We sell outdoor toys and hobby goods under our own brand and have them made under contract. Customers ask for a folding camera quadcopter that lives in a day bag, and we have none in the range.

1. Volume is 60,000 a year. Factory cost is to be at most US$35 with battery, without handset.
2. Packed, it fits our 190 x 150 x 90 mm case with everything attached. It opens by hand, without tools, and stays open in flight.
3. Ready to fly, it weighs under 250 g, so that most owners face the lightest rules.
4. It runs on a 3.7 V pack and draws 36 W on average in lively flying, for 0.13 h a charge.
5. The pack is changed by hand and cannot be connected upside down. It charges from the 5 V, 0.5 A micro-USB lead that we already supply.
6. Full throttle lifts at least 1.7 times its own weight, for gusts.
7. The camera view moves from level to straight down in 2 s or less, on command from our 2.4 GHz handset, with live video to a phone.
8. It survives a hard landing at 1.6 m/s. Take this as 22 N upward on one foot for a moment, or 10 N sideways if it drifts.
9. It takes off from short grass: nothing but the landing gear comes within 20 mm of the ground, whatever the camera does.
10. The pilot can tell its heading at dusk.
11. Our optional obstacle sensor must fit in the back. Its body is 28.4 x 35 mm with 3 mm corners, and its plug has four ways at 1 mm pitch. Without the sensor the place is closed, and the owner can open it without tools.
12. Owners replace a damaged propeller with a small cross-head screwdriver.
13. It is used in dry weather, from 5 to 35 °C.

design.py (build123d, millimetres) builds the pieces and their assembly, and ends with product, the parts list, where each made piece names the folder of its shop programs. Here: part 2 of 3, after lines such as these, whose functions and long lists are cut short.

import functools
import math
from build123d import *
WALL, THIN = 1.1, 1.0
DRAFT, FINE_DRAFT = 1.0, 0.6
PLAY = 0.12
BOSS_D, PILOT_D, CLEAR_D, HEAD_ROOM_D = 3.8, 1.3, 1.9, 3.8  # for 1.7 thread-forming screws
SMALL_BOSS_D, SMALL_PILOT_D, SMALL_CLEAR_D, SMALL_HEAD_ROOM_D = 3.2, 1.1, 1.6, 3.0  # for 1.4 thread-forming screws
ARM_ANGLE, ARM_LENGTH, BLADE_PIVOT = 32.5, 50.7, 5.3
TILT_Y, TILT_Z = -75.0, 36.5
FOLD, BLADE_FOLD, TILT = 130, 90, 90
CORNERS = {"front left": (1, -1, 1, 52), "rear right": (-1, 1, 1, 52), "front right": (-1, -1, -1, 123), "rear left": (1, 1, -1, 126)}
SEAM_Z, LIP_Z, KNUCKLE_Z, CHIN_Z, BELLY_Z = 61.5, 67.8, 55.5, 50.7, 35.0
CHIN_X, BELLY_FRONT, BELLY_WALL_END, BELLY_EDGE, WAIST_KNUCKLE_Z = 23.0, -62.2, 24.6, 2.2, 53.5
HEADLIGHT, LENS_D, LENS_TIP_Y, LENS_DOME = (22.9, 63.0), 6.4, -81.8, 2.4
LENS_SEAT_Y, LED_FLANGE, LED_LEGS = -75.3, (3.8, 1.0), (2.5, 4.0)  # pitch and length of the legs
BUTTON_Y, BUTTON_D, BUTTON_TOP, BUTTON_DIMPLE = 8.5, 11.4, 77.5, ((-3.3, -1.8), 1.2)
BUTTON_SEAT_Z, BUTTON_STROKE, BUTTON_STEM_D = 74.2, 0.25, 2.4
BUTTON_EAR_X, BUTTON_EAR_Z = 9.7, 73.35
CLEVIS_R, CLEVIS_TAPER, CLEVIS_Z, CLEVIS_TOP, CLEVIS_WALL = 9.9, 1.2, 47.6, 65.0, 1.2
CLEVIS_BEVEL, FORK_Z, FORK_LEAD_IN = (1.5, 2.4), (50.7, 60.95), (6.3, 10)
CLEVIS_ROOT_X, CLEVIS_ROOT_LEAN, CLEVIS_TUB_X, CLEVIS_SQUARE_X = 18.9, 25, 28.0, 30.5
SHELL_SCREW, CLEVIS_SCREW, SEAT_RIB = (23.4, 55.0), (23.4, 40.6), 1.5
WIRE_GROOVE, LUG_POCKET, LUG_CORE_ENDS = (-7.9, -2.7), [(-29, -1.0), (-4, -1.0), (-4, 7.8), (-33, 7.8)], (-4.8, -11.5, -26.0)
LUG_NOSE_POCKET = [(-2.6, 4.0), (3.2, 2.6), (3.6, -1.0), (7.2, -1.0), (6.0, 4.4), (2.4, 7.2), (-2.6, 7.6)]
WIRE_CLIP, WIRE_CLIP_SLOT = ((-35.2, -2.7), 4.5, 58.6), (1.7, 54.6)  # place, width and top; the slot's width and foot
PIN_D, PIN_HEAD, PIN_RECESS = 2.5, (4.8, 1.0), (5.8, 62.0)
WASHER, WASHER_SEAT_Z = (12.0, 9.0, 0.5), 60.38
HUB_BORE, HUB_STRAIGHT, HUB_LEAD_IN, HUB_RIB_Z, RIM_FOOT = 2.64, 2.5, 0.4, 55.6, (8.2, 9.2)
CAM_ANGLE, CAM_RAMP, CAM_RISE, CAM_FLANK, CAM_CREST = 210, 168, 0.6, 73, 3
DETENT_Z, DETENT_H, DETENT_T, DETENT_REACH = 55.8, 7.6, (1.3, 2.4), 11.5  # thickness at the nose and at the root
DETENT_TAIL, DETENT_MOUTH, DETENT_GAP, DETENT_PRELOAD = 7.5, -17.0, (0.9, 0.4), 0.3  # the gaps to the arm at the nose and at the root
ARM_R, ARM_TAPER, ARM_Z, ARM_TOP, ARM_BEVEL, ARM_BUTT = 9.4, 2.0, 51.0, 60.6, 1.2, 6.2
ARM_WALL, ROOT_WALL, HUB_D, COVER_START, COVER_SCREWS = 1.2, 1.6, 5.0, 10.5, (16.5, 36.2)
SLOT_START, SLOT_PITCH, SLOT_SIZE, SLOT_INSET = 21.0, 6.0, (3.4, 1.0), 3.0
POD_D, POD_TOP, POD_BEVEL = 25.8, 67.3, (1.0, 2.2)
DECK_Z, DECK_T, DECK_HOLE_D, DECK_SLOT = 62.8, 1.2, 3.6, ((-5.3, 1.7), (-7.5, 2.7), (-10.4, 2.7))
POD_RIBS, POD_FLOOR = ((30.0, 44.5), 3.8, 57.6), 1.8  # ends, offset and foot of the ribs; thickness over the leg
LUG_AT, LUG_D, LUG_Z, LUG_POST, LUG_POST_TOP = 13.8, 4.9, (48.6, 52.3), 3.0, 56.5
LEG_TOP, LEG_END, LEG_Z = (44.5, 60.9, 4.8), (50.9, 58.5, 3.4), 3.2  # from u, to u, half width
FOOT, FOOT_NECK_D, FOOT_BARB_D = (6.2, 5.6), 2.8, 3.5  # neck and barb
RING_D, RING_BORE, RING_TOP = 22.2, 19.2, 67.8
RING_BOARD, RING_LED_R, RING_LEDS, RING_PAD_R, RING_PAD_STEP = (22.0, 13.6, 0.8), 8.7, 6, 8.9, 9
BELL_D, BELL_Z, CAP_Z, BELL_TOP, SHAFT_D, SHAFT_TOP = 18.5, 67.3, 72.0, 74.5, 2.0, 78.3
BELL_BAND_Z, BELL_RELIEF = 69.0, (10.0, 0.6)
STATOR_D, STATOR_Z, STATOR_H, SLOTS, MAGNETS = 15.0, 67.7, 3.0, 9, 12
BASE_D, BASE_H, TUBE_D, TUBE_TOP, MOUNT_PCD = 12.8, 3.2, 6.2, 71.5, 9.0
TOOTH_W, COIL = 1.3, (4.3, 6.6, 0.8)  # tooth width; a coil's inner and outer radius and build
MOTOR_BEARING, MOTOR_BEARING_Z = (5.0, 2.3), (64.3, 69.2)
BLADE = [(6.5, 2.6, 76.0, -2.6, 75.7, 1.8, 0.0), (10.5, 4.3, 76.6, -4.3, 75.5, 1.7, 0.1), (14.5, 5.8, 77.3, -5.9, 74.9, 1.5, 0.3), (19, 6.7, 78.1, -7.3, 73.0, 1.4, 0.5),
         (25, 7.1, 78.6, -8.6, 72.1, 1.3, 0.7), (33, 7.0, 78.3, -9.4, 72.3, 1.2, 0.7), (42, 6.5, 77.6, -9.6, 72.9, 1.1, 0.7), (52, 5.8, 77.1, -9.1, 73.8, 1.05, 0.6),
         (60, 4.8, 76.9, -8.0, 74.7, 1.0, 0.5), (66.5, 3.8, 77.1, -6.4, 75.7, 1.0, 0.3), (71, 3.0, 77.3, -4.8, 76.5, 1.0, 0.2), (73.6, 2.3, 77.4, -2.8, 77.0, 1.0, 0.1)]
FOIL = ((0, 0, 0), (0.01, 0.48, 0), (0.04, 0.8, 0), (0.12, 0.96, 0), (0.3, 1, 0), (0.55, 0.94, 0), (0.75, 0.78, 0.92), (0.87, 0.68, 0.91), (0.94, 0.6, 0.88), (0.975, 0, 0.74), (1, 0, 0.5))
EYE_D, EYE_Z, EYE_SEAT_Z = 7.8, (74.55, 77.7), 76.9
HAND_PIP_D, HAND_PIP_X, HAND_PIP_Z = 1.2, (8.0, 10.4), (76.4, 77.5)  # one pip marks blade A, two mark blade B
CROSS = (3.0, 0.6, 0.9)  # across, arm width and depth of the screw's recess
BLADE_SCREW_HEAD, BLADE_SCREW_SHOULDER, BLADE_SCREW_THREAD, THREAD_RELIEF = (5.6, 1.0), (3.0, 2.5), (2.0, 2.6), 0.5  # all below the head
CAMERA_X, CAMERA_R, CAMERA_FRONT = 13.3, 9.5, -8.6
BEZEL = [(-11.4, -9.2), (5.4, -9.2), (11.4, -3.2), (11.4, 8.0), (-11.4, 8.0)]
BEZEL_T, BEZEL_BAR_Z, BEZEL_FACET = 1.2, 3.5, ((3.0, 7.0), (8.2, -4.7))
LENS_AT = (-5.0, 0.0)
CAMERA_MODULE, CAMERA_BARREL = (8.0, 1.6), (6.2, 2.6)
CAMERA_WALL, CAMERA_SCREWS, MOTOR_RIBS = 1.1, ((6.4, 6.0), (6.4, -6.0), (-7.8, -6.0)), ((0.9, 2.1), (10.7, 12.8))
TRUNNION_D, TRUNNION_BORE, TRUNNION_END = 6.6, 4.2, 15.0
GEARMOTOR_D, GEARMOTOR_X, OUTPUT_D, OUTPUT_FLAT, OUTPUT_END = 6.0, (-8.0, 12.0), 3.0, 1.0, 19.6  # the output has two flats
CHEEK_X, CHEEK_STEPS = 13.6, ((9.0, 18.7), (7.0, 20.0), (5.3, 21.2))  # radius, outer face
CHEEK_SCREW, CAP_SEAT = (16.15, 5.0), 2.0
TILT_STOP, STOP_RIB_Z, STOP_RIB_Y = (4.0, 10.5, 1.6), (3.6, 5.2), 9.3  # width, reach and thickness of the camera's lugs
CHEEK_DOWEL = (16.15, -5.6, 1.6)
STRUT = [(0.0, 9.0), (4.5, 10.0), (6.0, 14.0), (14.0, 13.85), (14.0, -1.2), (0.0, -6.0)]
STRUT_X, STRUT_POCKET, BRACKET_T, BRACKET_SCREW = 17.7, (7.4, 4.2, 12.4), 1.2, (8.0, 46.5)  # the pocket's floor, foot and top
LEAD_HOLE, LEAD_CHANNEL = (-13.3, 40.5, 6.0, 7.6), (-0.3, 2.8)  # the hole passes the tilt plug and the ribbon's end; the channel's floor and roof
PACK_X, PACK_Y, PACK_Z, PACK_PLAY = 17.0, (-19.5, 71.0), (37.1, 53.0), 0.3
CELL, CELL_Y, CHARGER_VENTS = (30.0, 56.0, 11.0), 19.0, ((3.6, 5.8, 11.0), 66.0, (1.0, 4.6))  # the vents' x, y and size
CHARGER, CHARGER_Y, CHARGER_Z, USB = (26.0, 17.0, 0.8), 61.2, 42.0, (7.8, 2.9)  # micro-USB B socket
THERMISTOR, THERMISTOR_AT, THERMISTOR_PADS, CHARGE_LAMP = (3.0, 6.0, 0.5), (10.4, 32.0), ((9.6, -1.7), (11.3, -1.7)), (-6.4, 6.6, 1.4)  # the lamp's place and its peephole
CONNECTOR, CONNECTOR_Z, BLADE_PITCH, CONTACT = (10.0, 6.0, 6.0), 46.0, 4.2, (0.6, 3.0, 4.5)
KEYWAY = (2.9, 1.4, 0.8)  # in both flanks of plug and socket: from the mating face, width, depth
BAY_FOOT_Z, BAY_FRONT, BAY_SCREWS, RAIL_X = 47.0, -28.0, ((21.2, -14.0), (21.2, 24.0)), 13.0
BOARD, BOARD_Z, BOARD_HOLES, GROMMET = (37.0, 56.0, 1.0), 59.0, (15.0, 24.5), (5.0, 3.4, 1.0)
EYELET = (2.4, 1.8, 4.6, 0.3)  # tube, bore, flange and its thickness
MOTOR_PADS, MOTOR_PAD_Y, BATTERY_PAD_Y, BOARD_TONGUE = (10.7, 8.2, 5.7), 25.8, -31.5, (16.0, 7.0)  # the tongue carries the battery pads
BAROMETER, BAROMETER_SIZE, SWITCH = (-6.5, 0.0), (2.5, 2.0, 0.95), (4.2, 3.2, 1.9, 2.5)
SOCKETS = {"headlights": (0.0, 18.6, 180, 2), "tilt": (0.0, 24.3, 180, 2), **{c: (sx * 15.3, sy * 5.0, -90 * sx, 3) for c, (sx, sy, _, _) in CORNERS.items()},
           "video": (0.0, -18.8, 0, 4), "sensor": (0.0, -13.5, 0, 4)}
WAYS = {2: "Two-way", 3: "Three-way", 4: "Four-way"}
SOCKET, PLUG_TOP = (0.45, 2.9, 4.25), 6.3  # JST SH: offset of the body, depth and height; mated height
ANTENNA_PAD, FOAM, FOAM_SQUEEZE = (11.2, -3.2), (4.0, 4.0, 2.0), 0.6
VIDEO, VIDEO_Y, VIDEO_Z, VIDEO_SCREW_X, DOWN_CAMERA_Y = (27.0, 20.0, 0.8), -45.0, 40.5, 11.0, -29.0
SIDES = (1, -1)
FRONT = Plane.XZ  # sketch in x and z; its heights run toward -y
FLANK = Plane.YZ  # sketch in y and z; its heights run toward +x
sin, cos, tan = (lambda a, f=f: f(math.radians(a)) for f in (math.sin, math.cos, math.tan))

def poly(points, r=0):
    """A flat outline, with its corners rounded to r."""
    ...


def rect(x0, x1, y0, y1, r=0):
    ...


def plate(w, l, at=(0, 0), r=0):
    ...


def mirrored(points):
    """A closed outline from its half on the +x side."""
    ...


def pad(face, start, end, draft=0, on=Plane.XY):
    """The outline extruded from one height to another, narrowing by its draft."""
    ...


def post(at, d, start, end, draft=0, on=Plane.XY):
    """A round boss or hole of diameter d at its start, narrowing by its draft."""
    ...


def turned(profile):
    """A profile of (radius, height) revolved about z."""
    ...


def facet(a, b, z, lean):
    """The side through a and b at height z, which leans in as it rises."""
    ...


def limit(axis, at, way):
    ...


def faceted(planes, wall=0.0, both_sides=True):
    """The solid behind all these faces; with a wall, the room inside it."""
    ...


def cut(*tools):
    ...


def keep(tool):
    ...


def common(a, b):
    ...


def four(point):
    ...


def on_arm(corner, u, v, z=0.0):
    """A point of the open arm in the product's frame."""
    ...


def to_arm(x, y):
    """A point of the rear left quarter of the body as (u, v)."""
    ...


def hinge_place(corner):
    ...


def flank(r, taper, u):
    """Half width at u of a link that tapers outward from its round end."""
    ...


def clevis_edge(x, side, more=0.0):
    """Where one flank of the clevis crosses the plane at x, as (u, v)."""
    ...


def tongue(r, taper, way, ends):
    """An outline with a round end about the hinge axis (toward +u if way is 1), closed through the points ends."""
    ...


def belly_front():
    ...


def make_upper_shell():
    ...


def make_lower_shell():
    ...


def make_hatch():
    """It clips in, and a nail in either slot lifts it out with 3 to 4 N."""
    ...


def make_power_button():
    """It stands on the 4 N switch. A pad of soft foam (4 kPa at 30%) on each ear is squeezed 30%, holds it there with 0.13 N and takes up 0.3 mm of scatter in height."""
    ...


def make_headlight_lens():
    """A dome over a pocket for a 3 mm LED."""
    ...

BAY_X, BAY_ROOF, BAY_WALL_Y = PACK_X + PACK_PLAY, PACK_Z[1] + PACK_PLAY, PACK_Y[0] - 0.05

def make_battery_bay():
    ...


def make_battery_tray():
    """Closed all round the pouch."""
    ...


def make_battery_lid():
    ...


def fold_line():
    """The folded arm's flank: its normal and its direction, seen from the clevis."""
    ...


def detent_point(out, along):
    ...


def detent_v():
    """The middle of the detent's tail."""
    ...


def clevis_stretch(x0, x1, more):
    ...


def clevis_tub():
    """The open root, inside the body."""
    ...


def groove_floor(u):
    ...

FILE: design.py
def fork_gap():
    """What the slide forms: the gap between the lugs with its lead-in, the tunnel behind it, the wire groove and the detent's socket."""
    n, _ = fold_line()
    inner = lambda u: flank(CLEVIS_R - CLEVIS_WALL, CLEVIS_TAPER, -ARM_BUTT) + (u + ARM_BUTT) * tan(FINE_DRAFT)
    outer = flank(CLEVIS_R, CLEVIS_TAPER, -21) - 0.15
    stop, butt, far, back = (ARM_R - n.Y * outer) / n.X, -ARM_BUTT - 0.03, 40, -50
    plan = [(back, -inner(back)), (butt, -inner(butt)), (butt, -14), (far, -14), (far, 14), (stop, 14), (stop, inner(stop)), (back, inner(back))]
    ramp, lead_in = FORK_LEAD_IN
    opening = ((back, back * tan(FINE_DRAFT)), (ramp, ramp * tan(FINE_DRAFT)), (far, ramp * tan(FINE_DRAFT) + (far - ramp) * tan(lead_in)))
    heights = [(u, FORK_Z[k] + way * more) for k, way in ((0, -1), (1, 1)) for u, more in opening[::-way]]
    (v0, v1), tail = WIRE_GROOVE, DETENT_T[1]
    with BuildPart() as gap:
        add(common(pad(poly(plan), CLEVIS_Z + CLEVIS_WALL - 0.3, CLEVIS_TOP - 1), pad(poly(heights), -20, 20, on=FRONT)))
        add(pad(rect(v0 - 0.5, v1 + 0.5, groove_floor(far), FORK_Z[0] + 2), far, back, FINE_DRAFT, FLANK))
        cut(pad(plate(tail + 2.6, 14, (detent_v(), DETENT_Z)), back / 1.3, DETENT_MOUTH, FINE_DRAFT, FLANK))
        add(pad(plate(tail, DETENT_H, (detent_v(), DETENT_Z)), back, DETENT_MOUTH + 1, on=FLANK))
        split(bisect_by=facet(to_arm(CLEVIS_TUB_X, 1), to_arm(CLEVIS_TUB_X, 0), CLEVIS_TOP + 1, -FINE_DRAFT))
    return gap.part


def lug_core():
    """What the second slide takes out from the root: the hollow of the upper lug, its lower skin over the wires, and all behind the detent's socket."""
    v, socket, skin = CLEVIS_R - 1.5, detent_v() - DETENT_T[1] / 2 - WALL, FORK_Z[1] + 2
    rooms = ((-v, v, FORK_Z[1] + 0.4, CLEVIS_TOP - 0.7), (-v, socket + 0.3, FORK_Z[1] - 1.3, skin), (socket - 0.7, CLEVIS_R - 0.5, FORK_Z[0] - 0.15, skin))
    first, *others = (pad(rect(*section), -65, end, FINE_DRAFT, FLANK) for section, end in zip(rooms, LUG_CORE_ENDS))
    return first.fuse(*others)


@functools.cache
def make_clevis_a():
    floor, (bevel_w, bevel_h) = CLEVIS_Z + CLEVIS_WALL, CLEVIS_BEVEL
    plan = lambda less: tongue(CLEVIS_R - less, CLEVIS_TAPER, 1, [clevis_edge(CLEVIS_ROOT_X + less, side, -less) for side in (-1, 1)])
    knee = CLEVIS_TOP - bevel_h
    with BuildPart() as clevis:
        add(pad(plan(0), floor, CLEVIS_TOP, FINE_DRAFT))
        less = (knee - floor) * tan(FINE_DRAFT) - 0.5 * bevel_w / bevel_h
        bevel = pad(clevis_stretch(CLEVIS_SQUARE_X, 80, 3), knee - 0.3, CLEVIS_TOP + 1).cut(pad(plan(less), knee - 0.5, CLEVIS_TOP + 1.5, math.degrees(math.atan2(bevel_w, bevel_h))))
        cut(bevel)
        add(pad(plan(0), floor, CLEVIS_Z, 30))
        cut(fork_gap(), clevis_tub())
        split(bisect_by=facet(to_arm(CLEVIS_ROOT_X, 0), to_arm(CLEVIS_ROOT_X, 1), floor + 2, CLEVIS_ROOT_LEAN), keep=Keep.BOTTOM)
        # the wires are pressed into a clip, so that their slack stays in the arm
        (at, width, top), (slot, foot) = WIRE_CLIP, WIRE_CLIP_SLOT
        add(pad(plate(WALL + 0.1, width, at), floor, top, FINE_DRAFT).cut(pad(plate(4, slot, at), top + 0.1, foot, FINE_DRAFT)))
        cut(lug_core(), pad(poly(LUG_POCKET, 1), CLEVIS_Z - 1, FORK_Z[0] - THIN), pad(poly(LUG_NOSE_POCKET, 1), CLEVIS_Z - 1, FORK_Z[0] - WALL))
        cut(post((0, 0), PIN_RECESS[0], CLEVIS_TOP + 1, PIN_RECESS[1], DRAFT), post((0, 0), PIN_D, CLEVIS_Z - 1, CLEVIS_TOP))
        cut(*(post(to_arm(*at), CLEAR_D, CLEVIS_Z - 1, floor + 1) for at in (SHELL_SCREW, CLEVIS_SCREW)))
    return clevis.part


def make_clevis_b():
    return mirror(make_clevis_a(), Plane.XZ)


def make_detent():
    """A tapered spring finger, drawn unbent. Opening the arm takes 4 N at the pod and bends it 0.9 mm up the cam's ramp; its nose then drops behind the steep flank,
    which holds 0.56 N m (11 N at the pod) at a friction of 0.3, and half that at 0.15. Open or folded, it rests at its preload of 8 N."""
    (thin, tail), (gap, root_gap), length, v = DETENT_T, DETENT_GAP, DETENT_TAIL, detent_v()
    turn = FOLD + 90 - ARM_TAPER - CAM_ANGLE
    nose, tip = ARM_R * sin(turn), ARM_R * (cos(turn) - 1) - DETENT_PRELOAD
    finger = [detent_point(*p) for p in ((root_gap, DETENT_REACH), (gap, nose + 3), (gap, nose + (gap - tip) / tan(CAM_FLANK - turn)), (tip, nose), (tip, nose - 0.5), (gap, nose - 1.6),
                                         (gap + thin, nose - 1.6), (root_gap + tail, DETENT_REACH - 1.2))]
    # the tail: a shoulder, then two barbs a side that bite into the socket
    barb, shank = tail / 2 + 0.045, tail / 2 - 0.15
    teeth = [(0, tail / 2 + 0.4), (0, barb), (1.8, barb), (3.5, shank), (length - 2.6, shank), (length - 2.6, barb), (length - 1, barb), (length, shank - 0.15)]
    root = [(DETENT_MOUTH - u, v - side * half) for side in SIDES for u, half in teeth[::side]]
    with BuildPart() as detent:
        with BuildSketch():
            Polygon(*reversed([*finger, *root]), align=None)
        extrude(amount=DETENT_H / 2, both=True)
    return detent.part


def pin_profile():
    r, (head_d, head_h), length = PIN_D / 2 + 0.02, PIN_HEAD, round(PIN_RECESS[1] - CLEVIS_Z - 0.1, 1)
    return [(0, -length), (r - 0.4, -length), (r, -length + 0.6), (r, 0), (head_d / 2, 0), (head_d / 2, head_h - 0.3), (head_d / 2 - 0.3, head_h), (0, head_h)]


def make_hinge_pin():
    with BuildPart() as pin:
        add(turned(pin_profile()))
    return pin.part


# ---------------------------------------------------------------- arm
POD = (ARM_LENGTH, 0)
LUG = (ARM_LENGTH + LUG_AT, 0)
MOTOR_SCREWS = [(ARM_LENGTH + s * MOUNT_PCD / 2 * cos(45), s * MOUNT_PCD / 2 * sin(45)) for s in SIDES]


def arm_plan(less=0.0):
    return tongue(ARM_R - less, ARM_TAPER, -1, [(ARM_LENGTH, side * flank(ARM_R - less, ARM_TAPER, ARM_LENGTH)) for side in (-1, 1)])


def arm_room(wall):
    """The channel and the pod, open below."""
    beam = [(u, side * flank(ARM_R - wall * ARM_WALL / THIN, ARM_TAPER, u)) for u, side in ((2, -1), (ARM_LENGTH, -1), (ARM_LENGTH, 1), (2, 1))]
    roof, low = ARM_TOP - wall, ARM_Z - 1
    with BuildPart() as room:
        add(pad(poly(beam), low, roof - 0.8, FINE_DRAFT))
        add(pad(poly([(u, v - math.copysign(0.8, v)) for u, v in beam]), roof - 1, roof))
        add(post((0, 0), 2 * (ARM_R - wall * ROOT_WALL / THIN), low, roof - 0.05, FINE_DRAFT))
        add(post(POD, POD_D - 2 * wall, low, DECK_Z - DECK_T * wall / THIN, FINE_DRAFT))
    return room.part


def fold_cam():
    """On the hidden side of the arm's root: a long ramp, a crest and a steep flank."""
    polar = lambda r, angle: (r * cos(angle), r * sin(angle), 0)
    lip, top, sunk = CAM_ANGLE - math.degrees(CAM_RISE / tan(CAM_FLANK) / ARM_R), ARM_R + CAM_RISE, ARM_R - 0.3
    ramp = Edge.make_three_point_arc(polar(ARM_R - 0.15, CAM_RAMP), polar(ARM_R + CAM_RISE / 2, (CAM_RAMP + lip - CAM_CREST) / 2), polar(top, lip - CAM_CREST))
    corners = [ramp @ 1, polar(top, lip), polar(sunk, CAM_ANGLE + (CAM_ANGLE - lip) * (ARM_R - sunk) / CAM_RISE), (0, 0, 0), ramp @ 0]
    return pad(Face(Wire([ramp, *(Edge.make_line(a, b) for a, b in zip(corners, corners[1:]))])), ARM_Z, ARM_TOP - ARM_BEVEL - 0.1, FINE_DRAFT)


@functools.cache
def make_arm_a():
    knee, pod_knee = ARM_TOP - ARM_BEVEL, POD_TOP - POD_BEVEL[1]
    pod_r, side = POD_D / 2 - (pod_knee - ARM_Z) * tan(FINE_DRAFT), lambda u: -flank(ARM_R, ARM_TAPER, u)
    butt = [facet((-ARM_BUTT, side(-ARM_BUTT)), (0, side(0)), z, lean) for z, lean in ((ARM_Z, FINE_DRAFT), (knee - 0.09, 45))]
    with BuildPart() as arm:
        add(pad(arm_plan(), ARM_Z, knee, FINE_DRAFT))
        add(pad(arm_plan((knee - ARM_Z) * tan(FINE_DRAFT)), knee, ARM_TOP, 45))
        add(faceted([*butt, facet((-ARM_BUTT, 1), (-ARM_BUTT, 0), ARM_Z, FINE_DRAFT), limit(Axis.X, 1, 1), limit(Axis.Y, -4, 1), limit(Axis.Z, ARM_Z, -1), limit(Axis.Z, ARM_TOP, 1)], both_sides=False))
        add(Pos(*POD) * turned([(0, ARM_Z), (POD_D / 2, ARM_Z), (pod_r, pod_knee), (pod_r - POD_BEVEL[0], POD_TOP), (0, POD_TOP)]))
        add(pad(rect(LUG[0] - 2.5, LUG[0] + LUG_POST / 2, -LUG_POST / 2, LUG_POST / 2, 0.5), ARM_Z, LUG_POST_TOP, 2))
        add(fold_cam())
        cut(arm_room(THIN))
        # two ribs tie the beam's roof to the motor deck
        (u0, u1), v, foot = POD_RIBS
        for s in SIDES:
            rib = pad(rect(u0, u1, s * v - 0.6, s * v + 0.6), DECK_Z - 0.5, foot, FINE_DRAFT)
            add(rib.cut(pad(rect(u0 - 1, u1, -ARM_R, ARM_R), ARM_TOP - 0.5, POD_TOP).cut(post(POD, POD_D - THIN, ARM_Z, POD_TOP))))
        # the hub and its three ribs. A wave washer round the land on top presses hub and rim down on the lower lug; the land keeps it from being flattened
        (washer_d, washer_bore, _), (foot_in, foot_out) = WASHER, RIM_FOOT
        land, rim_z = FORK_Z[1] - washer_bore / 2 * tan(FINE_DRAFT) - 0.05, FORK_Z[0] + foot_out * tan(FINE_DRAFT)
        waist = land - HUB_LEAD_IN - HUB_STRAIGHT
        add([post((0, 0), HUB_D + 0.2, ARM_TOP - 0.5, FORK_Z[0] + 0.03, FINE_DRAFT), post((0, 0), washer_d + 2, ARM_TOP - 0.5, WASHER_SEAT_Z - THIN)])
        cut(post((0, 0), washer_d + 0.4, ARM_TOP + 1, WASHER_SEAT_Z))
        add(post((0, 0), washer_bore - 0.2, WASHER_SEAT_Z, land))
        add(turned([(foot_in, ARM_Z), (foot_in + 0.15, rim_z), (foot_out - 0.15, rim_z), (foot_out, ARM_Z)]).split(limit(Axis.X, 1, 1), Keep.BOTTOM))
        add([pad(rib, ARM_TOP - 0.7, HUB_RIB_Z, FINE_DRAFT) for rib in (rect(1 - ARM_R, COVER_SCREWS[0], -0.55, 0.55), rect(-0.55, 0.55, 1 - ARM_R, 0))])
        cut(turned([(0, FORK_Z[0]), (HUB_BORE / 2 + (waist - FORK_Z[0]) * tan(FINE_DRAFT), FORK_Z[0]), (HUB_BORE / 2, waist), (HUB_BORE / 2, land - HUB_LEAD_IN), (HUB_BORE / 2 + HUB_LEAD_IN, land), (0, land)]))
        add([post((u, 0), BOSS_D + 0.2, ARM_TOP - 0.5, ARM_Z + THIN, FINE_DRAFT) for u in COVER_SCREWS])
        cut(*(post((u, 0), PILOT_D, ARM_Z, ARM_Z + 5.4) for u in COVER_SCREWS), post(LUG, SMALL_PILOT_D, ARM_Z, LUG_POST_TOP - 1.2))
        # seat of the light ring, and the motor deck
        cut(post(POD, RING_D + 0.2, POD_TOP + 0.5, DECK_Z, FINE_DRAFT), post(POD, DECK_HOLE_D, ARM_Z, POD_TOP), *(post(at, 2.2, ARM_Z, POD_TOP) for at in MOTOR_SCREWS))
        cut(pad(poly([(ARM_LENGTH + u, side * v) for side in SIDES for u, v in DECK_SLOT[::side]], 0.6), DECK_Z - 2, DECK_Z + 1))
        with BuildSketch(Plane.XY.offset(ARM_TOP)):
            places = [SLOT_START + k * SLOT_PITCH for k in range(3)]
            with Locations([(u, s * (flank(ARM_R, ARM_TAPER, u) - SLOT_INSET)) for u in places for s in SIDES]):
                RectangleRounded(*SLOT_SIZE, 0.3)
        extrude(amount=-2 * THIN, mode=Mode.SUBTRACT)
    return arm.part


def make_arm_b():
    return mirror(make_arm_a(), Plane.XZ)


def leg_body(wall=0.0):
    """The tapered leg; with a wall, its hollow."""
    rows = [(LEG_END, LEG_Z + wall), (LEG_TOP, ARM_Z - 0.5 + 3 * bool(wall))]
    return Solid.make_loft([(Pos(0, 0, z) * rect(u0 + wall, u1 - wall, wall - v, v - wall, 1.4 - wall)).outer_wire() for (u0, u1, v), z in rows], ruled=True)


FOOT_AT = ((LEG_END[0] + LEG_END[1]) / 2, 0)


def make_leg():
    """Leg, pod floor and arm cover in one. A screw on either side of the pod takes the leg's leverage, a third holds the cover's end."""
    fit = THIN + PLAY
    cover = [(u, side * flank(ARM_R - ARM_WALL - PLAY, ARM_TAPER, u)) for u, side in ((COVER_START, -1), (ARM_LENGTH - 8, -1), (ARM_LENGTH - 8, 1), (COVER_START, 1))]
    with BuildPart() as leg:
        add(post(LUG, LUG_D, ARM_Z, LUG_Z[0], 2))
        add(post(LUG, LUG_D, ARM_Z, LUG_Z[1], 2))
        cut(post(POD, POD_D + 2 * PLAY, ARM_Z, LUG_Z[1] + 1), pad(plate(6, LUG_POST + 0.2, (LUG[0] + LUG_POST / 2 - 2.9, 0)), ARM_Z, LUG_Z[1] + 1))
        add(post(POD, POD_D - 0.5, ARM_Z, ARM_Z - THIN, 10))
        add(post(POD, POD_D - 2 * fit, ARM_Z, ARM_Z + THIN))
        add(pad(poly(cover), ARM_Z, ARM_Z + THIN).split(Plane((COVER_START, 0, ARM_Z + THIN / 2), z_dir=(-1, 0, 2)), Keep.BOTTOM))
        cut(post(POD, POD_D - 2 * fit - 2 * THIN, ARM_Z - THIN + POD_FLOOR, ARM_Z + 2))
        add(pad(rect(LEG_TOP[1] - THIN, LUG[0] - 0.8, -2.2, 2.2), ARM_Z - 0.5, LUG_Z[0], 2))
        add(leg_body())
        cut(leg_body(THIN), post(FOOT_AT, FOOT_NECK_D, 0, LEG_Z + 2), *(post((u, 0), CLEAR_D, ARM_Z - 1, ARM_Z + 2) for u in COVER_SCREWS))
        cut(post(LUG, SMALL_CLEAR_D, LUG_Z[0], ARM_Z + 1), post(LUG, SMALL_HEAD_ROOM_D, LUG_Z[0], ARM_Z - 1.4))
    return leg.part


def make_foot():
    neck, barb = FOOT_NECK_D / 2, LEG_Z + THIN
    with BuildPart() as foot:
        with BuildSketch():
            RectangleRounded(*FOOT, 0.8)
        extrude(amount=LEG_Z)
        chamfer(foot.faces().sort_by(Axis.Z)[0].edges(), 0.3)
        add(turned([(0, LEG_Z), (neck, LEG_Z), (neck, barb), (FOOT_BARB_D / 2, barb), (FOOT_BARB_D / 2, barb + 0.4), (neck - 0.4, barb + 2), (0, barb + 2)]))
    return foot.part


def make_light_ring():
    r, foot = RING_D / 2, DECK_Z + RING_BOARD[2]
    with BuildPart() as ring:
        add(turned([(r - THIN, foot), (r, foot), (r - 0.05, RING_TOP - 0.4), (r - 0.45, RING_TOP), (RING_BORE / 2, RING_TOP), (RING_BORE / 2, RING_TOP - WALL), (r - THIN - 0.06, RING_TOP - WALL)]))
    return ring.part


def make_ring_board():
    with BuildPart() as board:
        with BuildSketch():
            Circle(RING_BOARD[0] / 2)
            Circle(RING_BOARD[1] / 2, mode=Mode.SUBTRACT)
        extrude(amount=RING_BOARD[2])
    return board.part


def foil(radius, lead, lead_z, trail, trail_z, thick, camber):
    """Middle line and half thickness of a blade section, from its leading edge back."""
    return [(Vector(radius - BLADE_PIVOT, -lead - s * (trail - lead), lead_z + s * (trail_z - lead_z) + 4 * camber * s * (1 - s)), max(share * thick, least) / 2) for s, share, least in FOIL]


def hand_pip(k):
    return post((HAND_PIP_X[k], 0), HAND_PIP_D, *HAND_PIP_Z, FINE_DRAFT)


@functools.cache
def make_blade_a():
    sections, steps = [], [math.sqrt(s) for s, _, _ in FOIL]
    for row in BLADE:
        back, face = ([p + Vector(0, 0, way * half) for p, half in foil(*row)] for way in SIDES)
        skin = Edge.make_spline([*back[::-1], *face[1:]], parameters=[*(1 - s for s in steps[::-1]), *(1 + s for s in steps[1:])])
        sections.append(Wire([skin, Edge.make_line(face[-1], back[-1])]))
    with BuildPart() as blade:
        add(Solid.make_loft(sections))
        add(turned([(0, EYE_Z[0]), (EYE_D / 2, EYE_Z[0]), (EYE_D / 2, EYE_Z[1] - 0.3), (EYE_D / 2 - 0.3, EYE_Z[1]), (0, EYE_Z[1])]))
        add(hand_pip(0))
        cut(post((0, 0), BLADE_SCREW_SHOULDER[0] + 0.12, BELL_TOP - 1, SHAFT_TOP), post((0, 0), BLADE_SCREW_HEAD[0] + 0.25, EYE_SEAT_Z, SHAFT_TOP + 1))
    return blade.part


def make_blade_b():
    with BuildPart() as blade:
        add(make_blade_a().mirror(Plane.XZ))
        add(hand_pip(1))
    return blade.part


def blade_screw_profile(d=BLADE_SCREW_THREAD[0]):
    """With a shank of diameter d. The shoulder seats on the bell and leaves the blade free."""
    (head_d, head_h), (shoulder_d, shoulder_h), length = BLADE_SCREW_HEAD, BLADE_SCREW_SHOULDER, BLADE_SCREW_THREAD[1]
    top, neck = shoulder_h + head_h, (BLADE_SCREW_THREAD[0] - 0.26) / 2
    return [(0, -length), (neck - 0.15, -length), (d / 2, -length + 0.25), (d / 2, -0.4), (neck, -0.35), (neck, 0), (shoulder_d / 2, 0), (shoulder_d / 2, shoulder_h), (head_d / 2, shoulder_h),
            (head_d / 2, top - 0.2), (head_d / 2 - 0.2, top), (0, top)]


def make_blade_screw():
    with BuildPart() as screw:
        add(turned(blade_screw_profile()))
        with BuildSketch(Plane.XY.offset(blade_screw_profile()[-1][1])):
            Rectangle(*CROSS[:2])
            Rectangle(*CROSS[:2], rotation=90)
        extrude(amount=-CROSS[2], mode=Mode.SUBTRACT)
    return screw.part


# ---------------------------------------------------------------- camera
def bezel_outline(more=0.0):
    return Face(poly(BEZEL).outer_wire().offset_2d(more, kind=Kind.INTERSECTION)) if more else poly(BEZEL)


def camera_sides(way):
    """The two ends of a housing half, drafted away from the joint."""
    return Plane((CAMERA_X, 0, 0), z_dir=(1, way * tan(DRAFT), 0))


def camera_front_body(wall=0.0):
    (x0, low), (x1, _), (x2, corner), (_, high) = BEZEL[:4]
    y = CAMERA_FRONT
    planes = [limit(Axis.Y, y, -1), limit(Axis.Y, 3 * wall, 1), *(Plane((0, 0, s * CAMERA_R), z_dir=(0, -tan(DRAFT), s)) for s in SIDES), Plane((0, y, high + 0.2), z_dir=(0, -0.45, 1)),
              camera_sides(-1), Plane((x2 + 0.2, y, 0), z_dir=(1, -0.6, 0))]
    return faceted(planes, wall).split(Plane((x1 + 0.3, y, low), z_dir=(corner - low, -7.5, x1 - x2)).offset(-wall), Keep.BOTTOM)


def camera_back_body(wall=0.0):
    r = CAMERA_R - wall
    arc = Edge.make_three_point_arc((0, -r, 0), (r, 0, 0), (0, r, 0))
    drum = pad(Face(Wire([arc, Edge.make_line(arc @ 1, arc @ 0)])), -20, 20, on=FLANK)
    return common(drum, faceted([camera_sides(1)], wall))


def camera_cradle(way):
    """Trunnions, and the ribs that hold the gearmotor, for the half on that side."""
    half, reach = faceted([limit(Axis.Y, 0, -way)]), CAMERA_R - 0.5 if way > 0 else -CAMERA_FRONT - 0.5
    with BuildPart() as cradle:
        add([post((0, 0), TRUNNION_D, side * (CAMERA_X - 0.6), side * TRUNNION_END, on=FLANK) for side in SIDES])
        add([pad(rect(x0, x1, -GEARMOTOR_D / 2 - 1.3, GEARMOTOR_D / 2 + 1.3), -way * reach, 0, FINE_DRAFT, FRONT) for x0, x1 in MOTOR_RIBS])
        keep(half)
        keep((camera_back_body if way > 0 else camera_front_body)().fuse(post((0, 0), TRUNNION_D + 1, -20, 20, on=FLANK)))
    return cradle.part


def camera_bores():
    return [post((0, 0), TRUNNION_BORE, -20, 20, on=FLANK), post((0, 0), GEARMOTOR_D + 0.15, GEARMOTOR_X[0], GEARMOTOR_X[1] + 0.05, on=FLANK)]


def camera_bosses(d, depth):
    """Round toward the axis, and run into the wall."""
    return [pad(plate(d, 2 * d, (x, z + math.copysign(d / 2, z)), d / 2 - 0.2), depth, 0, FINE_DRAFT, FRONT) for x, z in CAMERA_SCREWS]


def make_camera_front():
    wall = -CAMERA_FRONT - THIN - CAMERA_WALL
    with BuildPart() as front:
        add(camera_front_body())
        cut(camera_front_body(CAMERA_WALL).split(limit(Axis.Y, -wall, -1), Keep.BOTTOM))
        add([common(boss, camera_front_body(THIN / 2)) for boss in camera_bosses(SMALL_BOSS_D + 0.2, wall + 0.5)])
        add(camera_cradle(-1))
        cut(*camera_bores(), *(post(at, SMALL_PILOT_D, 0, 4.2, on=FRONT) for at in CAMERA_SCREWS))
        cut(pad(bezel_outline(-0.9), -CAMERA_FRONT - THIN, -CAMERA_FRONT + 1, on=FRONT), post(LENS_AT, CAMERA_BARREL[0] + 0.15, wall - 0.5, 12, on=FRONT))
    return front.part


def camera_screw_wells():
    return [post(at, SMALL_HEAD_ROOM_D + 0.2, -CAMERA_R - 1, -CAP_SEAT, FINE_DRAFT, FRONT) for at in CAMERA_SCREWS]


def make_camera_back():
    with BuildPart() as back:
        add(camera_back_body())
        # end stops: one lug lies on the bracket's rib when level, the other comes up under it when looking down
        (width, reach, t), (under, over) = TILT_STOP, STOP_RIB_Z
        add(pad(rect(-width / 2, width / 2, over, over + t), -CAMERA_R / 2, -reach, FINE_DRAFT, FRONT))
        add(pad(rect(-width / 2, width / 2, -reach, -CAMERA_R + 1.5), 0, -under + 0.03, FINE_DRAFT, FRONT))
        cut(camera_back_body(CAMERA_WALL))
        add([common(boss, camera_back_body(THIN / 2)) for boss in camera_bosses(SMALL_HEAD_ROOM_D + 2.4, -CAMERA_R)])
        add(camera_cradle(1))
        cut(*camera_bores(), *camera_screw_wells(), *(post(at, SMALL_CLEAR_D, 1, -CAMERA_R, on=FRONT) for at in CAMERA_SCREWS))
    return back.part


def make_camera_window():
    with BuildPart() as window:
        add(pad(bezel_outline(-0.98), -CAMERA_FRONT - THIN, -CAMERA_FRONT, on=FRONT))
    return window.part

def make_camera_bezel():
    (left, low), (corner, _), _, (_, high) = BEZEL[:4]
    (x0, z0), (x1, z1) = BEZEL_FACET
    edge = lambda z: x0 + (x1 - x0) * (z - z0) / (z1 - z0)
    bar = BEZEL_BAR_Z - BEZEL_T / 2, BEZEL_BAR_Z + BEZEL_T / 2
    with BuildPart() as bezel:
        with BuildSketch(FRONT.offset(-CAMERA_FRONT)):
            add(poly(BEZEL, 0.8))
            Polygon((left + BEZEL_T, bar[1]), (edge(bar[1]), bar[1]), (edge(high - BEZEL_T), high - BEZEL_T), (left + BEZEL_T, high - BEZEL_T), align=None, mode=Mode.SUBTRACT)
            Polygon((left + BEZEL_T, low + BEZEL_T), (corner - 0.5, low + BEZEL_T), (x1, z1), (edge(bar[0]), bar[0]), (left + BEZEL_T, bar[0]), align=None, mode=Mode.SUBTRACT)
        extrude(amount=BEZEL_T)
    return bezel.part


def cheek(way):
    """Half of the stepped drum on the +x side: in front of the axis (way -1) or behind it."""
    inner, steps = Plane((CHEEK_X, 0, 0), z_dir=(-1, -tan(FINE_DRAFT), 0)), []
    for radius, face in CHEEK_STEPS:
        drum = Rot(0, 90, 0) * turned([(0, 10), (radius, 10), (radius, face - 0.6), (radius - 0.7, face + 0.1), (0, face + 0.1)])
        steps.append(common(drum, faceted([inner, limit(Axis.Y, 0, -way), Plane((face, 0, 0), z_dir=(1, way * tan(FINE_DRAFT), 0))], both_sides=False)))
    return steps


def cheek_pockets(way, side):
    """Its hollow, between the screw boss and the dowel. On the +x side a slot holds the two flats of the gearmotor's output; on the other the leads turn in it."""
    low, high, (outer, middle, boss) = CHEEK_DOWEL[1] + 1.8, CHEEK_SCREW[1] - 2.2, CHEEK_STEPS
    flat = OUTPUT_FLAT + 0.03
    slots = ((-flat, flat, outer), (-flat, flat, boss), (low, -flat - WALL, outer)) if side > 0 else ((low, high, outer), (low, high, middle))
    return [common(pad(rect(side * (CHEEK_X + WALL), side * (face - WALL), z0, z1), way * 0.1, -way * 10, FINE_DRAFT, FRONT), post((0, 0), 2 * (radius - WALL), -30, 30, on=FLANK))
            for z0, z1, (radius, face) in slots]


def trunnion_seats():
    return post((0, 0), TRUNNION_D + 0.2, -TRUNNION_END - 0.2, TRUNNION_END + 0.2, on=FLANK)


def lead_channel():
    """Along the inner face of the strut, open to the side: the camera's leads are laid into it."""
    return pad(rect(WALL - STRUT_X - 0.1, 1 - CHEEK_X, *LEAD_CHANNEL), 1, TILT_Y - BELLY_FRONT - 1, FINE_DRAFT, FRONT)


def make_camera_bracket():
    back = Plane(belly_front().origin - Vector(0, TILT_Y, TILT_Z), z_dir=belly_front().z_dir)
    wall_y, (x, z, width, height) = BELLY_FRONT - TILT_Y, LEAD_HOLE
    sides = [Plane((CHEEK_X, 0, 0), z_dir=(-1, -tan(FINE_DRAFT), 0)), Plane((STRUT_X, 0, 0), z_dir=(1, tan(FINE_DRAFT), 0))]
    strut = common(pad(poly(STRUT), 10, 20, on=FLANK), faceted(sides, both_sides=False))
    with BuildPart() as bracket:
        add([*cheek(1), strut])
        cut(post(CHEEK_SCREW, SMALL_PILOT_D, 0, -5, on=FRONT), post(CHEEK_DOWEL[:2], CHEEK_DOWEL[2] + 0.15, 0, -2.4, on=FRONT))
        cut(pad(rect(CHEEK_X + THIN, STRUT_X - WALL - 0.1, *STRUT_POCKET[1:]), -wall_y - 1, -STRUT_POCKET[0], FINE_DRAFT, FRONT))
        mirror(about=Plane.YZ)
        # the plate, cut away before the window in the shell
        window = pad(rect(-CHEEK_X - 1, x + width / 2, -5, z + height / 2 - TILT_Z), -wall_y - 2, 0, on=FRONT)
        add(pad(rect(-CHEEK_X - 0.5, CHEEK_X + 0.5, STRUT[4][1] + 0.4, STRUT[3][1] - 0.1), -wall_y + BRACKET_T, -wall_y - 1, on=FRONT).cut(window))
        add(pad(rect(-TILT_STOP[0], TILT_STOP[0], *STOP_RIB_Z), -wall_y + BRACKET_T - 0.3, -STOP_RIB_Y, FINE_DRAFT, FRONT))
        split(bisect_by=back)
        cut(trunnion_seats(), lead_channel(), *(pocket for side in SIDES for pocket in cheek_pockets(1, side)))
        cut(*(post((side * BRACKET_SCREW[0], BRACKET_SCREW[1] - TILT_Z), CLEAR_D, 0, -20, on=FRONT) for side in SIDES))
    return bracket.part


def cheek_cap(side):
    with BuildPart() as cap:
        add(cheek(-1))
        cut(post(CHEEK_SCREW, SMALL_HEAD_ROOM_D + 0.1, CAMERA_R, CAP_SEAT, FINE_DRAFT, FRONT), post(CHEEK_SCREW, SMALL_CLEAR_D, -1, CAMERA_R, on=FRONT))
        add(post(CHEEK_DOWEL[:2], CHEEK_DOWEL[2], 0, -1.8, 2, FRONT))
        if side < 0:
            mirror(about=Plane.YZ, mode=Mode.REPLACE)
        cut(trunnion_seats(), *cheek_pockets(-1, side))
    return cap.part


def make_cheek_cap_left():
    return cheek_cap(1)


def make_cheek_cap_right():
    return cheek_cap(-1)


def make_main_board():
    with BuildPart() as board:
        with BuildSketch():
            RectangleRounded(*BOARD[:2], 2.5)
            with Locations((0, -BOARD[1] / 2)):
                RectangleRounded(BOARD_TONGUE[0], 2 * BOARD_TONGUE[1], 2.5)
            fillet([v for v in vertices() if abs(v.Y + BOARD[1] / 2) < 0.01 and abs(v.X) < BOARD_TONGUE[0] / 2 + 0.01], 1.0)
            with Locations(four(BOARD_HOLES)):
                Circle(GROMMET[1] / 2, mode=Mode.SUBTRACT)
        extrude(amount=BOARD[2])
    return board.part


def make_charger_board():
    with BuildPart() as board:
        with BuildSketch():
            RectangleRounded(*CHARGER[:2], 1.0)
        extrude(amount=CHARGER[2])
    return board.part


def make_foam_pad():
    with BuildPart() as foam:
        with BuildSketch():
            RectangleRounded(*FOAM[:2], 0.5)
        extrude(amount=FOAM[2])
    return foam.part


# ---------------------------------------------------------------- bought parts
def make_motor_base():
    (bearing_d, bearing_h), top = MOTOR_BEARING, DECK_Z + BASE_H
    with BuildPart() as base:
        with BuildSketch(Plane.XY.offset(DECK_Z)):
            for angle in (45, 135):
                SlotOverall(BASE_D, BASE_D - MOUNT_PCD, rotation=angle)
            Circle(3.9)
            with PolarLocations(MOUNT_PCD / 2, 4, 45):
                Circle(1.0, mode=Mode.SUBTRACT)
        extrude(amount=BASE_H)
        add(post((0, 0), TUBE_D, top, TUBE_TOP))
        cut(post((0, 0), bearing_d - 0.8, DECK_Z, TUBE_TOP), post((0, 0), bearing_d, DECK_Z, MOTOR_BEARING_Z[0] + bearing_h), post((0, 0), bearing_d, MOTOR_BEARING_Z[1], TUBE_TOP))
    return base.part


def make_motor_stator():
    with BuildPart() as stator:
        with BuildSketch(Plane.XY.offset(STATOR_Z)):
            Circle(STATOR_D / 2)
            Circle(COIL[1] + 0.25, mode=Mode.SUBTRACT)
            with PolarLocations(STATOR_D / 2, SLOTS, 180 / SLOTS):
                Rectangle(2, 1.1, mode=Mode.SUBTRACT)
            with PolarLocations(5.3, SLOTS):
                Rectangle(3.6, TOOTH_W)
            Circle(COIL[0] - 0.3)
            Circle(TUBE_D / 2, mode=Mode.SUBTRACT)
        extrude(amount=STATOR_H)
    return stator.part


def make_motor_windings():
    r0, r1, build = COIL
    middle = (0, STATOR_Z + STATOR_H / 2)
    coil = pad(plate(TOOTH_W + 2 * build, STATOR_H + 2 * build, middle, 1.0), r0, r1, on=FLANK).cut(pad(plate(TOOTH_W, STATOR_H, middle), r0 - 1, r1 + 1, on=FLANK))
    with BuildPart() as windings:
        with PolarLocations(0, SLOTS):
            add(coil)
        add(turned([(r0 - 0.5, STATOR_Z - 1.6), (r1 - 0.3, STATOR_Z - 1.6), (r1 - 0.3, STATOR_Z - 0.4), (r0 - 0.5, STATOR_Z - 0.4)]))
    return windings.part


def make_motor_bearing():
    with BuildPart() as bearing:
        add(post((0, 0), MOTOR_BEARING[0], 0, MOTOR_BEARING[1]))
        cut(post((0, 0), SHAFT_D + 0.03, 0, MOTOR_BEARING[1]))
    return bearing.part


def make_motor_bell():
    """Steel ring, spoked cap with two tapped pads, shaft and clip."""
    r, clip = BELL_D / 2, MOTOR_BEARING_Z[0] - 0.05
    with BuildPart() as bell:
        add(turned([(r - 0.6, BELL_Z), (r - 0.2, BELL_Z), (r - 0.2, BELL_BAND_Z), (r, BELL_BAND_Z), (r, CAP_Z - 0.1), (r - 0.1, CAP_Z), (r, CAP_Z + 0.1), (r, BELL_TOP - 0.5), (r - 0.5, BELL_TOP), (r - 1.3, BELL_TOP), (r - 1.3, CAP_Z), (r - 0.6, CAP_Z)]))
        # the rim steps down under each blade
        cut(pad(plate(2 * BELL_D, BELL_RELIEF[0]), BELL_TOP - BELL_RELIEF[1], BELL_TOP))
        with BuildSketch(Plane.XY.offset(CAP_Z)):
            Rectangle(1.2, BELL_D - 2)
            Rectangle(BELL_D - 2.6, 2.6)
            Circle(2.2)
            with GridLocations(2 * BLADE_PIVOT, 0, 2, 1):
                Circle(2.5)
                Circle(BLADE_SCREW_THREAD[0] / 2, mode=Mode.SUBTRACT)
        extrude(amount=BELL_TOP - CAP_Z)
        cut(*(post((side * BLADE_PIVOT, 0), BLADE_SCREW_THREAD[0] + 0.2, BELL_TOP - THREAD_RELIEF, BELL_TOP) for side in SIDES))
        add(turned([(0, clip - 0.9), (SHAFT_D / 2, clip - 0.9), (SHAFT_D / 2, clip - 0.4), (1.8, clip - 0.4), (1.8, clip), (SHAFT_D / 2, clip), (SHAFT_D / 2, TUBE_TOP + 0.05), (1.5, TUBE_TOP + 0.05),
                    (1.5, CAP_Z + 0.1), (SHAFT_D / 2, CAP_Z + 0.1), (SHAFT_D / 2, SHAFT_TOP - 0.2), (SHAFT_D / 2 - 0.2, SHAFT_TOP), (0, SHAFT_TOP)]))
    return bell.part


def make_motor_magnets():
    outer, inner = BELL_D / 2 - 0.6, STATOR_D / 2 + 0.2
    with BuildPart() as magnets:
        with BuildSketch(Plane.XY.offset(STATOR_Z - 0.2)):
            Circle(outer)
            Circle(inner, mode=Mode.SUBTRACT)
            with PolarLocations(inner, MAGNETS):
                Rectangle(1.6, 0.6, mode=Mode.SUBTRACT)
        extrude(amount=STATOR_H + 0.6)
    return magnets.part


def make_screw(d, length, head_d, head_h, point):
    """A pan-head screw with a cross recess."""
    r = d / 2
    with BuildPart() as screw:
        add(turned([(0, -length), (r * (0.18 if point else 0.75), -length), (r, -length + (0.8 * d if point else 0.24)), (r, 0), (head_d / 2, 0), (head_d / 2, 0.55 * head_h), (0.33 * head_d, head_h), (0, head_h)]))
        cut(*(pad(plate(w, l), 0.35 * head_h, head_h + 1) for w, l in ((d, 0.25 * d), (0.25 * d, d))))
    return screw.part


def make_wave_washer():
    with BuildPart() as washer:
        add(post((0, 0), WASHER[0], 0, WASHER[2]))
        cut(post((0, 0), WASHER[1], 0, WASHER[2]))
    return washer.part


def make_led():
    with BuildPart() as led:
        add([post((0, 0), LED_FLANGE[0], 0, LED_FLANGE[1]), post((0, 0), 3, LED_FLANGE[1], 3.66), Pos(0, 0, 3.66) * Solid.make_sphere(1.5, angle1=0)])
        add([pad(plate(0.5, 0.5, (side * LED_LEGS[0] / 2, 0)), 0, -LED_LEGS[1]) for side in SIDES])
    return led.part


def make_camera_module():
    """Looks along +z from the back of its sensor board."""
    (size, t), (d, h) = CAMERA_MODULE, CAMERA_BARREL
    with BuildPart() as module:
        add([pad(plate(size, size, r=0.5), 0, t), turned([(0, t), (d / 2, t), (d / 2, t + h), (1.8, t + h), (1.2, t + h - 0.5), (0, t + h - 0.2)])])
    return module.part


def make_tilt_gearmotor():
    with BuildPart() as motor:
        add(post((0, 0), GEARMOTOR_D, *GEARMOTOR_X, on=FLANK))
        cut(post((0, 0), OUTPUT_D + 0.05, GEARMOTOR_X[1] - 2.05, GEARMOTOR_X[1], on=FLANK))
    return motor.part


def make_tilt_output():
    with BuildPart() as output:
        add(post((0, 0), OUTPUT_D, GEARMOTOR_X[1] - 2, OUTPUT_END, on=FLANK))
        cut(*(pad(rect(-3, 3, side * OUTPUT_FLAT, side * 3), TRUNNION_END, 30, on=FLANK) for side in SIDES))
    return output.part


def make_video_module():
    with BuildPart() as module:
        add([pad(plate(*VIDEO[:2], r=1.5), 0, VIDEO[2]), pad(plate(13, 11), VIDEO[2], VIDEO[2] + 1.6)])
        add([pad(plate(7, 2.6, (0, side * 8)), VIDEO[2], VIDEO[2] + 1.4) for side in SIDES])
        cut(*(post((side * VIDEO_SCREW_X, 0), SMALL_CLEAR_D, 0, VIDEO[2]) for side in SIDES))
    return module.part


def make_cell():
    with BuildPart() as cell:
        Box(*CELL, align=(Align.CENTER, Align.CENTER, Align.MIN))
        fillet(cell.edges().filter_by(Axis.Y), 2.0)
    return cell.part


def contacts(more):
    return [pad(plate(CONTACT[0] + more, CONTACT[1] + more, (side * BLADE_PITCH / 2, 0)), 0, -CONTACT[2] - 4 * more, on=FRONT) for side in SIDES]


def keyways(way):
    at, width, depth = KEYWAY
    return [pad(plate(2 * depth, width, (side * CONNECTOR[0] / 2, way * at)), -CONNECTOR[2], CONNECTOR[2]) for side in SIDES]


def make_battery_plug():
    with BuildPart() as plug:
        add([pad(plate(CONNECTOR[0], CONNECTOR[2]), 0, CONNECTOR[1], on=FRONT), *contacts(0)])
        cut(*keyways(-1))
    return plug.part


def make_battery_socket():
    with BuildPart() as socket:
        add(pad(plate(CONNECTOR[0], CONNECTOR[2]), 0, -CONNECTOR[1], on=FRONT))
        cut(*contacts(0.06), *keyways(1))
    return socket.part


def plug_nose(ways, more=0.0):
    """With the rib that keys it."""
    offset, depth, _ = SOCKET
    w, d = ways / 2 + 0.5 + more, depth / 2 - 0.6 + more
    return pad(poly([(x, offset + y) for x, y in mirrored([(w, -d), (w, d), (0.4 + more, d), (0.4 + more, d + 0.3)])]), 0.8, SOCKET[2])


def make_socket(ways):
    offset, depth, height = SOCKET
    with BuildPart() as socket:
        add(pad(plate(ways + 2, depth, (0, offset)), 0, height))
        cut(plug_nose(ways))
    return socket.part


def make_plug(ways):
    offset, depth, height = SOCKET
    with BuildPart() as plug:
        add([plug_nose(ways, 0.01), pad(plate(ways + 1.4, depth - 0.1, (0, offset)), height, PLUG_TOP)])
    return plug.part


def make_thermistor():
    with BuildPart() as thermistor:
        add(pad(plate(*THERMISTOR[:2], r=0.8), 0, THERMISTOR[2]))
    return thermistor.part


def make_grommet():
    """As its eyelet squeezes it, by a tenth."""
    (d, neck, lip), bore = GROMMET, EYELET[0] / 2
    with BuildPart() as grommet:
        add(turned([(bore, -lip), (d / 2, -lip), (d / 2, 0), (neck / 2, 0), (neck / 2, BOARD[2]), (d / 2, BOARD[2]), (d / 2 - 0.5, BOARD[2] + lip), (bore, BOARD[2] + lip)]))
    return grommet.part


def make_grommet_eyelet():
    """The screw clamps through it, not through the rubber."""
    (d, bore, flange, t), low, high = EYELET, -GROMMET[2], BOARD[2] + GROMMET[2]
    with BuildPart() as eyelet:
        add(turned([(bore / 2, low), (d / 2, low), (d / 2, high), (flange / 2, high), (flange / 2, high + t), (bore / 2, high + t)]))
    return eyelet.part


def make_barometer():
    with BuildPart() as barometer:
        add(pad(plate(*BAROMETER_SIZE[:2]), 0, BAROMETER_SIZE[2]))
    return barometer.part


def make_switch():
    with BuildPart() as switch:
        add(pad(plate(*SWITCH[:2]), 0, SWITCH[2]))
        cut(post((0, 0), 2.05, SWITCH[2] - 0.5 - BUTTON_STROKE, SWITCH[2]))
    return switch.part


def make_switch_plunger():
    with BuildPart() as plunger:
        add(post((0, 0), 2.0, SWITCH[2] - 0.5, SWITCH[3]))
    return plunger.part


# ---------------------------------------------------------------- assembly
if __name__ == "__main__":
    hands = {h: [c for c in CORNERS if CORNERS[c][2] == h] for h in SIDES}
    arm_place = lambda c, u=0, v=0, z=0: hinge_place(c) * Pos(u, CORNERS[c][2] * v, z)
    rotor_place = lambda c: Location(on_arm(c, *POD), (0, 0, CORNERS[c][3]))
    blade_places = lambda corners: [rotor_place(c) * Rot(0, 0, turn) * Pos(BLADE_PIVOT, 0, 0) for c in corners for turn in (0, 180)]
    camera = Pos(0, TILT_Y, TILT_Z)
    upward, forward, backward = Rot(180, 0, 0), Rot(90, 0, 0), Rot(-90, 0, 0)
    socket_place = lambda name: Location((*SOCKETS[name][:2], BOARD_Z + BOARD[2]), (0, 0, SOCKETS[name][2]))
    sockets = {ways: [name for name in SOCKETS if SOCKETS[name][3] == ways] for ways in WAYS}
    board_top, pack_floor, module_h = BOARD_Z + BOARD[2], PACK_Z[0] + THIN, CAMERA_MODULE[1] + CAMERA_BARREL[1]

    clevis_a, clevis_b, arm_a, arm_b, blade_a, blade_b = make_clevis_a(), make_clevis_b(), make_arm_a(), make_arm_b(), make_blade_a(), make_blade_b()
    detent, pin, washer, leg, foot, ring, ring_board = make_detent(), make_hinge_pin(), make_wave_washer(), make_leg(), make_foot(), make_light_ring(), make_ring_board()
    base, stator, windings, bearing, bell, magnets = make_motor_base(), make_motor_stator(), make_motor_windings(), make_motor_bearing(), make_motor_bell(), make_motor_magnets()
    blade_screw, lens, led, grommet, module = make_blade_screw(), make_headlight_lens(), make_led(), make_grommet(), make_camera_module()
    foam, eyelet = make_foam_pad(), make_grommet_eyelet()
    socket, plug = {ways: make_socket(ways) for ways in sockets}, {ways: make_plug(ways) for ways in sockets}
    short_screw, board_screw, shell_screw = (make_screw(1.7, length, 3.2, 1.41, True) for length in (5, 7, 8))
    small_screw, video_screw, motor_screw = make_screw(1.4, 5, 2.7, 1.16, True), make_screw(1.4, 4, 2.7, 1.16, True), make_screw(2, 4, 4, 1.6, False)

    assembly = Compound(children=[
        Location() * make_lower_shell(),  # Lower shell-1
        Location() * make_upper_shell(),  # Upper shell-1
        Location() * make_hatch(),  # Hatch-1
        Pos(0, BUTTON_Y, 0) * make_power_button(),  # Power button-1
        *[Pos(s * HEADLIGHT[0], LENS_SEAT_Y, HEADLIGHT[1]) * forward * lens for s in SIDES],  # Headlight lens
        *[Pos(s * HEADLIGHT[0], LENS_SEAT_Y + LED_FLANGE[1], HEADLIGHT[1]) * forward * Rot(0, 0, 90) * led for s in SIDES],  # Headlight LED
        *[Pos(*at, CLEVIS_Z - CLEVIS_WALL) * upward * shell_screw for at in four(SHELL_SCREW)],  # Shell screw
        *[arm_place(c) * clevis_a for c in hands[1]],  # Clevis A
        *[arm_place(c) * clevis_b for c in hands[-1]],  # Clevis B
        *[Pos(*at, CLEVIS_Z + CLEVIS_WALL) * short_screw for at in four(CLEVIS_SCREW)],  # Clevis screw
        *[arm_place(c, z=DETENT_Z) * Rot(90 - 90 * CORNERS[c][2], 0, 0) * detent for c in CORNERS],  # Detent
        *[arm_place(c, z=PIN_RECESS[1]) * pin for c in CORNERS],  # Hinge pin
        *[arm_place(c, z=WASHER_SEAT_Z) * washer for c in CORNERS],  # Hinge washer
        *[arm_place(c) * arm_a for c in hands[1]],  # Arm A
        *[arm_place(c) * arm_b for c in hands[-1]],  # Arm B
        *[arm_place(c) * leg for c in CORNERS],  # Leg
        *[arm_place(c, *FOOT_AT) * foot for c in CORNERS],  # Foot
        *[arm_place(c, u, 0, ARM_Z) * upward * short_screw for c in CORNERS for u in COVER_SCREWS],  # Cover screw
        *[arm_place(c, *LUG, ARM_Z - 1.4) * upward * small_screw for c in CORNERS],  # Lug screw
        *[arm_place(c, *POD, DECK_Z) * ring_board for c in CORNERS],  # Ring board
        *[arm_place(c, *POD) * ring for c in CORNERS],  # Light ring
        *[arm_place(c, *POD) * base for c in CORNERS],  # Motor base
        *[arm_place(c, *POD) * stator for c in CORNERS],  # Motor stator
        *[arm_place(c, *POD) * windings for c in CORNERS],  # Motor windings
        *[arm_place(c, *POD, z) * bearing for c in CORNERS for z in MOTOR_BEARING_Z],  # Motor bearing
        *[arm_place(c, *at, DECK_Z - DECK_T) * upward * motor_screw for c in CORNERS for at in MOTOR_SCREWS],  # Motor screw
        *[rotor_place(c) * bell for c in CORNERS],  # Motor bell
        *[rotor_place(c) * magnets for c in CORNERS],  # Motor magnets
        *[place * blade_a for place in blade_places(hands[1])],  # Blade A
        *[place * blade_b for place in blade_places(hands[-1])],  # Blade B
        *[place * Pos(0, 0, BELL_TOP) * blade_screw for place in blade_places(CORNERS)],  # Blade screw
        camera * make_camera_bracket(),  # Camera bracket-1
        *[Pos(s * BRACKET_SCREW[0], BELLY_FRONT - BRACKET_T, BRACKET_SCREW[1]) * forward * short_screw for s in SIDES],  # Bracket screw
        camera * make_cheek_cap_left(),  # Cheek cap left-1
        camera * make_cheek_cap_right(),  # Cheek cap right-1
        *[camera * Pos(s * CHEEK_SCREW[0], -CAP_SEAT, CHEEK_SCREW[1]) * forward * small_screw for s in SIDES],  # Cap screw
        camera * make_camera_front(),  # Camera front-1
        camera * make_camera_back(),  # Camera back-1
        *[camera * Pos(x, CAP_SEAT, z) * backward * small_screw for x, z in CAMERA_SCREWS],  # Camera screw
        camera * make_camera_window(),  # Camera window-1
        camera * make_camera_bezel(),  # Camera bezel-1
        camera * Pos(LENS_AT[0], CAMERA_FRONT + THIN + module_h + 0.1, LENS_AT[1]) * forward * module,  # Camera module-1
        camera * make_tilt_gearmotor(),  # Tilt gearmotor-1
        camera * make_tilt_output(),  # Tilt output-1
        Pos(0, DOWN_CAMERA_Y, BELLY_Z + WALL + module_h) * upward * module,  # Camera module-2
        Pos(0, VIDEO_Y, VIDEO_Z) * make_video_module(),  # Video module-1
        *[Pos(s * VIDEO_SCREW_X, VIDEO_Y, VIDEO_Z + VIDEO[2]) * video_screw for s in SIDES],  # Video screw
        Location() * make_battery_bay(),  # Battery bay-1
        *[Pos(s * x, y, BAY_FOOT_Z + 1.2) * short_screw for s in SIDES for x, y in BAY_SCREWS],  # Bay screw
        Pos(0, BAY_WALL_Y, CONNECTOR_Z) * make_battery_plug(),  # Battery plug-1
        Pos(0, 0, BOARD_Z) * make_main_board(),  # Main board-1
        *[Pos(*at, BOARD_Z) * grommet for at in four(BOARD_HOLES)],  # Grommet
        *[Pos(*at, BOARD_Z) * eyelet for at in four(BOARD_HOLES)],  # Grommet eyelet
        *[Pos(*at, board_top + GROMMET[2] + EYELET[3]) * board_screw for at in four(BOARD_HOLES)],  # Board screw
        Pos(0, BUTTON_Y, board_top) * make_switch(),  # Power switch-1
        Pos(0, BUTTON_Y, board_top) * make_switch_plunger(),  # Switch plunger-1
        *[socket_place(name) * socket[2] for name in sockets[2]],  # Two-way socket
        *[socket_place(name) * socket[3] for name in sockets[3]],  # Three-way socket
        *[socket_place(name) * socket[4] for name in sockets[4]],  # Four-way socket
        *[socket_place(name) * plug[2] for name in sockets[2]],  # Two-way plug
        *[socket_place(name) * plug[3] for name in sockets[3]],  # Three-way plug
        socket_place("video") * plug[4],  # Four-way plug-1
        Pos(*BAROMETER, board_top) * make_barometer(),  # Barometer-1
        Pos(*BAROMETER, board_top + BAROMETER_SIZE[2] - FOAM_SQUEEZE) * foam,  # Foam pad-1
        Pos(BUTTON_EAR_X, BUTTON_Y, BUTTON_EAR_Z) * foam,  # Foam pad-2
        Pos(-BUTTON_EAR_X, BUTTON_Y, BUTTON_EAR_Z) * foam,  # Foam pad-3
        Location() * make_battery_tray(),  # Battery tray-1
        Location() * make_battery_lid(),  # Battery lid-1
        Pos(0, CELL_Y, pack_floor) * make_cell(),  # Cell-1
        Pos(*THERMISTOR_AT, pack_floor + CELL[2]) * make_thermistor(),  # Cell thermistor-1
        Pos(0, CHARGER_Y, CHARGER_Z) * make_charger_board(),  # Charger board-1
